We keep getting asked for a clear lucky-draw box, the table-top kind that shops, schools and charity nights use. People drop their entries in during the day with the lid shut and locked. The host shakes it, unlocks it, reaches in and pulls one out. The crowd has to see from every side that the draw is fair. I expect about 200 a year, made to order. It's a middle-of-the-range product: buyers will compare prices, but it has to look clean.

Closed, it should fit a 350 mm square of counter and a 350 mm shelf height. It should hold at least 20 litres, carry 2.5 kg of entries and weigh no more than 3 kg empty. Entries are up to 90 mm wide and 4 mm thick when folded. An adult hand is about 100 mm across the knuckles and thumb. Customers bring their own padlock, with a 25 mm body and a 4 mm shackle. Locked, the lid mustn't give access to the entries. Allow for a 130 N tug on the padlock and an 80 N knock from the side. Opening should take 2 N at most, and the lid should stay on the box during the draw so nobody has to put it down. Someone will lean on it too: 80 N when it's shut, 25 N on its free end when it's open. Afterwards they need to tip everything out. It's used indoors but travels in vans that reach 50 °C.

We're a sign and display shop, so there's no money for moulds or dies at this volume, and one person at a bench puts each box together.

**Design reasoning**

## What the draw asks of the box

The box has two states. Shut, it takes entries but keeps hands out. Open, it lets one hand in, with the lid still attached. The hardest loads are on the lid and lock: 130 N outward and 80 N sideways on the padlock, 80 N on the shut lid and 25 N on the end of the open one. I also take a misuse case: 30 N on a lid drawn until only 30 mm is still held.

## How big, and in what

Acrylic suits a clear box that is cemented at a bench. I design for a breaking stress of about 70 MPa under brief load, and keep lasting stress below about 5 MPa.

A 300 mm cube in 4 mm sheet holds 292³ = 24.9 litres. At 330 mm the body alone grows from 2.45 to about 3.0 kg, which breaks the mass limit once the lid is added. Sheet of 5 mm at 300 mm does the same. With 3 mm sheet, the rear wall round the lock would see about 41 MPa against an estimated 23 MPa at 4 mm.

The front and rear walls run the full 300 mm width and cover the ends of the side walls, so the upright seams come out on the sides. Their outer upright edges have a 3 mm radius.

The bottom reaches 30 mm behind the rear wall. If it ended at the wall, an empty box would tip at about 2.6 × 9.8 × 141 / 132 = 27 N on the end of the open lid, barely above the 25 N asked.

## Main choices

| Choice | Taken | Rejected, and why |
|---|---|---|
| Clear material | Acrylic | Glass: 2.2 litres of material at 2.5 kg/l is 5.5 kg. Polycarbonate: dearer and scratches more easily |
| Lid motion | Slides to the rear | Hinged: stands over 120 mm high between host and crowd, and needs a hinge. Lift-off: must be put down |
| Guide length | To the box's rear edge | Ending 10 mm behind the hole: holds only 10 mm of lid once the hole is clear |
| Guide make-up | Two flat U layers | Milled channel: needs thick sheet and an undercutting tool. Separate strips: seams at the corners and more pieces to align |
| Lock eye | Foot set through the wall | Foot butted on the wall: an 80 N knock bends the bond itself at 17 MPa |

## A hole for a hand and a lid that covers it

The hand hole is 120 mm across, which leaves 10 mm each side of a 100 mm hand. Both rims are broken by 0.5 mm.

The lid is 129 mm wide in a 130 mm channel. Pushed fully aside, it still laps the broken rim by 3.5 mm. At the front it laps by 7.5 mm. A stroke of 128 mm clears the hole and leaves 90 mm of lid in the guide.

The ticket slot is 100 x 5 mm and runs along the slide. Laid across, it would leave only 29 mm of lid beside it. As that section passed the box's edge, 25 N on the flap would give 25 × 154 / (29 × 3² / 6) = 89 MPa, and the lid would break.

## A groove that neither jams nor lets go

The top panel is the floor of the groove, a 4 mm spacer its sides and a 3 mm cap its roof. The lid is 3 mm thick. Extruded sheet holds its thickness within 5%, so vertical play is 0.65 to 1.35 mm. Cast 4 mm sheet can be 0.8 mm thin, which leaves 3.2 mm for a lid that may itself be over 3 mm.

The cap's legs are 15 mm wide on 10 mm spacer legs, giving 5 mm lips. They cover at least 4 mm of lid at each side.

In the misuse case, with entries holding the box down, the lid levers over the box's edge and lifts each lip with 30 × 192 / 30 / 2 = 96 N. If 10 mm of lip carries this at its tip, a 3 mm cap sees 96 × 5 / (10 × 3² / 6) = 32 MPa. A 2 mm cap would see 72 MPa and break.

## One flap as pull and hasp

The lid's rear end is bent down into a flap that reaches 40 mm below the lid's underside. It hangs 3 mm behind the wall. A 20 mm round window lets the lock eye through.

The eye is 4 mm thick and 16 mm tall, with a 6 mm hole centred 9 mm from the wall. That hole begins exactly at the flap's outer face, so the shackle passes behind the flap. The 25 mm padlock cannot go through the window.

A knock of 80 N bends the eye at the wall: 80 × 9 / (16 × 4² / 6) = 17 MPa. A tug of 130 N shears the two wide faces of the foot: 130 / (2 × 16 × 4) = 1.0 MPa.

## Pieces and how the shop makes them

No mould or die pays at 200 a year, so everything starts as flat sheet.

| Piece | Material | Process | What it asks of the shape |
|---|---|---|---|
| Bottom, top | 4 mm extruded acrylic | CNC routed | Top is turned over to break the second rim of its hole |
| Front, rear and two side walls | Same | CNC routed | Straight, square edges, since solvent fills no gaps |
| Guide spacer | Same | Laser cut | One U with small inside radii |
| Guide cap | 3 mm extruded acrylic | Laser cut | Same outline as the spacer, to set it flush |
| Lid | 3 mm extruded acrylic | Laser cut, then bent hot | One straight bend, 3 mm inside radius |
| Lock eye | 4 mm extruded acrylic | Laser cut from offcuts | Flat profile, square foot |

Laser-cut edges hold stress and craze under solvent, so those pieces are annealed at 80 °C before cementing. Only sheet and solvent cement are bought.

## Building it without welding the lid in

1. Set the eye in the rear wall, flush with the inner face, using thickened cement.
2. Cement the rear wall to the bottom, 30 mm in from its rear edge by a gauge strip, then both side walls, then the front wall.
3. On the bench, cement the spacer to the top panel with a 130 mm gauge plate between its legs, then the cap to the spacer.
4. Clean the inside and cement the top to the walls. Leave the hole open while the vapour clears.
5. After curing, sand and buff the outer edges.
6. Slide the lid in last, away from any wet solvent.

## Check against the brief

| Target | Verdict |
|---|---|
| 200 a year, no moulds or dies, one person | Met: sheet work and bench assembly |
| Within 350 x 350 x 350 mm closed | Met: 300 wide, 330 deep with the longer bottom, 307 high |
| 20 litres | Met: 24.9 |
| 3 kg empty | Met: about 2.67 kg (2.24 litres × 1.19 kg/l) |
| 2.5 kg of entries | Met by calculation: bottom at 0.29 × 25 / 4² = 0.45 MPa. Shaking to be tested |
| 100 mm hand | Met: 120 mm hole, not narrowed by the cap |
| Entries 90 x 4 mm | Met: 100 x 5 mm slot |
| Padlock fits, entries out of reach | Padlock fits. Entries not yet out of reach: the open slot can let them out. As it hangs, the lid creeps about 3 mm, and the hole stays covered for 7.5 mm. Held level, its shackle may enter the window and let the lid creep further: to be tested |
| 130 N tug, 80 N knock | Eye met by calculation. Rear wall, estimated at 23 MPa, to be tested |
| 80 N on shut lid | Met by calculation: the half beside the slot sees 80 × 120 / 4 / (62 × 3² / 6) = 26 MPa |
| 25 N on open lid | Met by calculation with the hole clear: the lid sees 25 × 132 / (124 × 3² / 6) = 18 MPa. An empty box stays down, as 25 × 102 = 2550 N·mm works against about 2.67 × 9.8 × 169 = 4420 N·mm |
| Opens with 2 N | Met by calculation: 0.6 N at the start, 1.0 N with the hole clear, at a friction coefficient of 0.5 |
| Lid stays on during the draw | Not yet met. Drawn 128 mm, 90 mm remains in the guide, but nothing stops a longer pull. The lid needs a stop at 128 mm, fitted after it is slid in, at the cost of an extra piece. What the stop meets on the guide, and how closely the guide must hold the lid there, has to be worked out |
| Can be tipped out | Met, with some shaking to clear the corners: the whole hole is clear with the lid held 128 mm out by hand |
| Seen from every side | Met: all walls are clear |
| 50 °C | Met: extruded acrylic softens only from about 90 °C, and lid and guide expand alike |
| Middle price | Not costed: sheet, machine time and bench time have to be priced and compared with rival boxes before release |

Weak spots that remain:

- The lid has no catch and no outward stop. Unlocked, it slides out if the box tips about 27° rearward.
- Leverage on the cap rises steeply as the lid nears its end. The cement at the spacer's inner edge is then near its limit and needs a test.
- The 3 mm gap behind the flap takes a fingertip's edge, not a whole finger.
- With the thickest spacer and thinnest lid, 1.35 mm of play will rattle.
- The slot stays open, so entries can fall out if the box is inverted. That misses your wish for no access when locked. A slot cover, at extra cost, would help only while the box is shaken or carried, as entries go in with the lid locked: do you want one, and can you live with the open slot by day?
- Acrylic is brittle: a drop on a corner can split a seam.
- One-piece Us waste more sheet than strips would.

The model that follows has neither a lid stop nor a slot cover. The stop holds up its release, because without it the lid can come off in the draw. I also need your answer about the slot before then.

design.py (build123d, millimetres) builds the pieces and their assembly, and ends with product, the parts list, where each made piece names the folder of its shop programs. Its other words: bodies: what moves as one, the first standing still; joins: how the copies of a body hold; joints: a tree, each at 0 in the pose drawn; stops: copies that meet at the end of a range; order: each copy with the way it comes from, and how far; show: about six seconds of the product at work; comes_out: pulls right out; carries: the load of its use; yearly: how many are made in a year; spec: the ratings, loads, sizes and flows of such a product.

FILE: design.py
"""Clear acrylic lucky-draw box. Its slotted lid slides in a U guide and shuts over a padlock eye."""
from math import radians, tan

from build123d import *


# All sheet is extruded acrylic to ISO 7823-2, whose thickness holds within 5%

# Body: a cube of six butt-cemented panels
SIDE = 300
SHEET = 4
CORNER_R = 3
REAR_REACH = 30  # of the bottom behind the rear wall, to keep an empty box from tipping under its open lid
HOLE_D = 120
EDGE_BREAK = 0.5  # on the outer faces of top and bottom and both rims of the hand hole
INSIDE = SIDE - 2 * SHEET

# Guide: a spacer and a wider cap, which form a groove with the top panel
GUIDE_W = 150
GUIDE_L = 228
SPACER_T = 4  # the height of the groove
CAP_T = 3
SPACER_LEG = 10  # leaves the cap a lip of 5
CAP_LEG = 15
GUIDE_OUTER_R = 1
GUIDE_INNER_R = 1.5

# Lid: one sheet with a ticket slot, bent down hot at the rear into a flap that is its pull and hasp
LID_T = 3  # 1 thinner than the spacer, so that 0.65 of play is left at worst
LID_PLAY = 0.5  # on each side
LID_W = GUIDE_W - 2 * (SPACER_LEG + LID_PLAY)
LID_L = GUIDE_L - SPACER_LEG  # from the front edge to the bend
LID_R = 3
BEND_R = 3  # inside the hot bend
SLOT_L = 100
SLOT_W = 5
FLAP_SIDE = 20  # straight part, below the lid's underside
FLAP_DROP = 40  # where the taper ends
FLAP_ANGLE = 30
FLAP_TAPER = (FLAP_DROP - FLAP_SIDE) / tan(radians(FLAP_ANGLE))
WINDOW_D = 20  # clears the eye with the lid anywhere in its play, and stops a 25 mm padlock

# Lock eye: its foot is cemented in a mortise in the middle of the rear wall, flush with the inner face
EYE_DROP = 20  # below the top
EYE_H = 16
EYE_REACH = 9  # from the wall to the middle of its hole
EYE_HOLE_D = 6  # takes the 4 mm shackle of a 25 mm padlock
MORTISE_PLAY = 0.25  # takes an eye cut from the thickest sheet
MORTISE_W = SHEET + MORTISE_PLAY
MORTISE_L = EYE_H + MORTISE_PLAY
MORTISE_Y = SIDE / 2 - EYE_DROP
RELIEF_D = 2  # in the mortise's corners, for the square foot
RELIEF_IN = 0.6  # from the mortise's sides to the middle of a relief


def make_bottom(reach=REAR_REACH):
    """Outer face up, which puts its rear at -y."""
    with BuildPart() as bottom:
        with BuildSketch():
            with Locations((0, -reach / 2)):
                RectangleRounded(SIDE, SIDE + reach, CORNER_R)
        extrude(amount=SHEET)
        chamfer(bottom.edges().group_by(Axis.Z)[-1], EDGE_BREAK)
    return bottom.part


def make_top():
    """Like the bottom, but square and with the hand hole."""
    with BuildPart() as top:
        add(make_bottom(reach=0))
        Hole(HOLE_D / 2)
        chamfer(top.edges(Select.LAST).filter_by(GeomType.CIRCLE), EDGE_BREAK)
    return top.part


def make_side_wall():
    with BuildPart() as wall:
        with BuildSketch():
            Rectangle(INSIDE, INSIDE)
        extrude(amount=SHEET)
    return wall.part


def make_front_wall():
    """Outer face up. Its rounded edges are the upright corners of the box."""
    with BuildPart() as wall:
        with BuildSketch():
            Rectangle(SIDE, INSIDE)
        extrude(amount=SHEET)
        fillet(wall.edges().filter_by(Axis.Y).group_by(Axis.Z)[-1], CORNER_R)
    return wall.part


def make_rear_wall():
    """The front wall's twin, with the mortise for the lock eye."""
    with BuildPart() as wall:
        add(make_front_wall())
        with BuildSketch():
            with Locations((0, MORTISE_Y)):
                Rectangle(MORTISE_W, MORTISE_L)
                with GridLocations(MORTISE_W - 2 * RELIEF_IN, MORTISE_L - 2 * RELIEF_IN, 2, 2):
                    Circle(RELIEF_D / 2)
        extrude(amount=SHEET, mode=Mode.SUBTRACT)
    return wall.part


def guide_layer(leg, thickness):
    """A U that is open at y = 0, the rear edge of the box."""
    from_rear = (Align.CENTER, Align.MAX)
    with BuildPart() as layer:
        with BuildSketch() as outline:
            Rectangle(GUIDE_W, GUIDE_L, align=from_rear)
            Rectangle(GUIDE_W - 2 * leg, GUIDE_L - leg, align=from_rear, mode=Mode.SUBTRACT)
            front, inner, rear = outline.vertices().group_by(Axis.Y)
            fillet(front + rear, GUIDE_OUTER_R)
            fillet(outline.vertices().filter_by_position(Axis.Y, inner[0].Y, inner[0].Y), GUIDE_INNER_R)
        extrude(amount=thickness)
    return layer.part


def make_guide_spacer():
    return guide_layer(SPACER_LEG, SPACER_T)


def make_guide_cap():
    return guide_layer(CAP_LEG, CAP_T)


def make_lid():
    """The origin is on the underside, where the bend starts."""
    with BuildPart() as lid:
        # plate with the ticket slot, which lies over the middle of the hand hole
        with BuildSketch() as plate:
            Rectangle(LID_W, LID_L, align=(Align.CENTER, Align.MAX))
            fillet(plate.vertices().group_by(Axis.Y)[0], LID_R)
            with Locations((0, -SIDE / 2)):
                SlotOverall(SLOT_L, SLOT_W, rotation=90, mode=Mode.SUBTRACT)
        extrude(amount=LID_T)
        # bend
        revolve(lid.faces().sort_by(Axis.Y)[-1], Axis((0, 0, -BEND_R), (-1, 0, 0)), 90)
        # flap with the window for the lock eye
        with BuildSketch(Plane.XZ.offset(-BEND_R)) as flap:
            half = [(LID_W / 2, -BEND_R), (LID_W / 2, -FLAP_SIDE), (LID_W / 2 - FLAP_TAPER, -FLAP_DROP)]
            Polygon(*[(-x, z) for x, z in half], *reversed(half), align=None)
            fillet(flap.vertices().sort_by(Axis.Y)[:4], LID_R)
            with Locations((0, -EYE_DROP)):
                Circle(WINDOW_D / 2, mode=Mode.SUBTRACT)
        extrude(amount=-LID_T)
    return lid.part


def make_lock_eye():
    """The foot ends at x = 0, and the eye points to +x."""
    with BuildPart() as eye:
        with BuildSketch():
            Rectangle(SHEET + EYE_REACH, EYE_H, align=(Align.MIN, Align.CENTER))
            with Locations((SHEET + EYE_REACH, 0)):
                Circle(EYE_H / 2)
                Circle(EYE_HOLE_D / 2, mode=Mode.SUBTRACT)
        extrude(amount=SHEET)
    return eye.part


if __name__ == "__main__":
    side_wall = make_side_wall()
    assembly = Compound(children=[
        Location((0, 0, SHEET), (180, 0, 0)) * make_bottom(),  # Bottom-1
        Location((0, -INSIDE / 2, SIDE / 2), (90, 0, 0)) * make_front_wall(),  # Front wall-1
        Location((0, INSIDE / 2, SIDE / 2), (90, 180, 0)) * make_rear_wall(),  # Rear wall-1
        Location((-INSIDE / 2, 0, SIDE / 2), (90, -90, 0)) * side_wall,  # Side wall-1
        Location((INSIDE / 2, 0, SIDE / 2), (90, 90, 0)) * side_wall,  # Side wall-2
        Location((0, 0, SIDE - SHEET)) * make_top(),  # Top-1
        Location((0, SIDE / 2, SIDE)) * make_guide_spacer(),  # Guide spacer-1
        Location((0, SIDE / 2, SIDE + SPACER_T)) * make_guide_cap(),  # Guide cap-1
        Location((-SHEET / 2, INSIDE / 2, SIDE - EYE_DROP), (90, 90, 0)) * make_lock_eye(),  # Lock eye-1
        Location((0, SIDE / 2, SIDE)) * make_lid(),  # Lid-1
    ])

PIECES = ["Bottom", "Front wall", "Rear wall", "Side wall", "Top", "Guide spacer", "Guide cap", "Lock eye", "Lid"]
WIDE_WALLS = ["Front wall-1", "Rear wall-1"]
SIDE_WALLS = ["Side wall-1", "Side wall-2"]
STROKE = LID_L - (SIDE - HOLE_D) / 2  # uncovers the whole hand hole
NEARLY_OUT = 30  # of the lid left in the guide

product = {
    "name": "Acrylic lucky-draw box with sliding lid",
    "yearly": 200,
    # Before cementing, laser-cut pieces are annealed at 80 C and the hand hole is buffed. Once cured, the
    # outer edges are sanded flush (by 0.2 at most) and buffed. This bench work is not listed as steps
    "pieces": {name: {"folder": name.lower().replace(" ", "_"), "material": "acrylic", "finish": "clear"}
               for name in PIECES},
    "bodies": {"box": ["Bottom-1"], "lid": ["Lid-1"]},
    # "glue" is solvent cement, thickened in the lock eye's mortise
    "joins": [
        *[[wall, panel, "glue"] for wall in WIDE_WALLS + SIDE_WALLS for panel in ("Bottom-1", "Top-1")],
        *[[side, wide, "glue"] for side in SIDE_WALLS for wide in WIDE_WALLS],
        ["Guide spacer-1", "Top-1", "glue"],
        ["Guide cap-1", "Guide spacer-1", "glue"],
        ["Lock eye-1", "Rear wall-1", "glue"],
    ],
    # The lid has no catch and no outward stop: friction keeps it, or the user's own padlock through the eye
    "joints": [{"name": "slide", "type": "slide", "on": "box", "moves": "lid", "at": [0, 0, SIDE],
                "axis": [0, 1, 0], "range": [0, LID_L], "comes_out": True}],
    "stops": [{"joint": "slide", "at": 0, "between": ["Lid-1", "Guide spacer-1"]}],
    "order": [
        {"put": ["Bottom-1"]},
        {"group": "rear", "steps": [
            {"put": ["Rear wall-1"]},
            {"put": ["Lock eye-1"], "from": [0, 1, 0], "travel": 30},
        ]},
        {"put": ["@rear"], "from": [0, 0, 1], "travel": 30},
        {"put": ["Side wall-1"], "from": [-1, 0, 0], "travel": 30},
        {"put": ["Side wall-2"], "from": [1, 0, 0], "travel": 30},
        {"put": ["Front wall-1"], "from": [0, -1, 0], "travel": 30},
        {"group": "top", "steps": [
            {"put": ["Top-1"]},
            {"put": ["Guide spacer-1"], "from": [0, 0, 1], "travel": 20},
            {"put": ["Guide cap-1"], "from": [0, 0, 1], "travel": 20},
        ]},
        {"put": ["@top"], "from": [0, 0, 1], "travel": 30},
        {"put": ["Lid-1"], "from": [0, 1, 0], "travel": LID_L + 20},
    ],
    "show": [
        {"move": {"slide": STROKE}, "seconds": 2},
        {"move": {"slide": STROKE}, "seconds": 1.5},
        {"move": {"slide": 0}, "seconds": 2},
    ],
    "carries": [{"on": ["Bottom-1"], "newtons": 30}],
    "spec": {
        "size": [SIDE, SIDE + REAR_REACH, SIDE + SPACER_T + CAP_T],
        "grams": 2670,
        "loads": [
            {"on": "Lock eye-1", "newtons": 150, "way": [0, 1, 0]},  # a tug on the padlock
            {"on": "Lock eye-1", "newtons": 100, "way": [1, 0, 0],  # a knock on it from the side
             "at": [0, SIDE / 2 + EYE_REACH, SIDE - EYE_DROP]},
            {"on": "Lid-1", "newtons": 100, "way": [0, 0, -1],  # a hand on the shut lid, beside the slot
             "at": [2 * SLOT_W, 0, SIDE + LID_T]},
            {"on": "Guide cap-1", "newtons": 100, "way": [0, 0, 1],  # on each lip: 30 N on the lid, drawn nearly out
             "at": [(GUIDE_W - CAP_LEG - SPACER_LEG) / 2, SIDE / 2 - NEARLY_OUT, SIDE + SPACER_T]},
        ],
    },
}
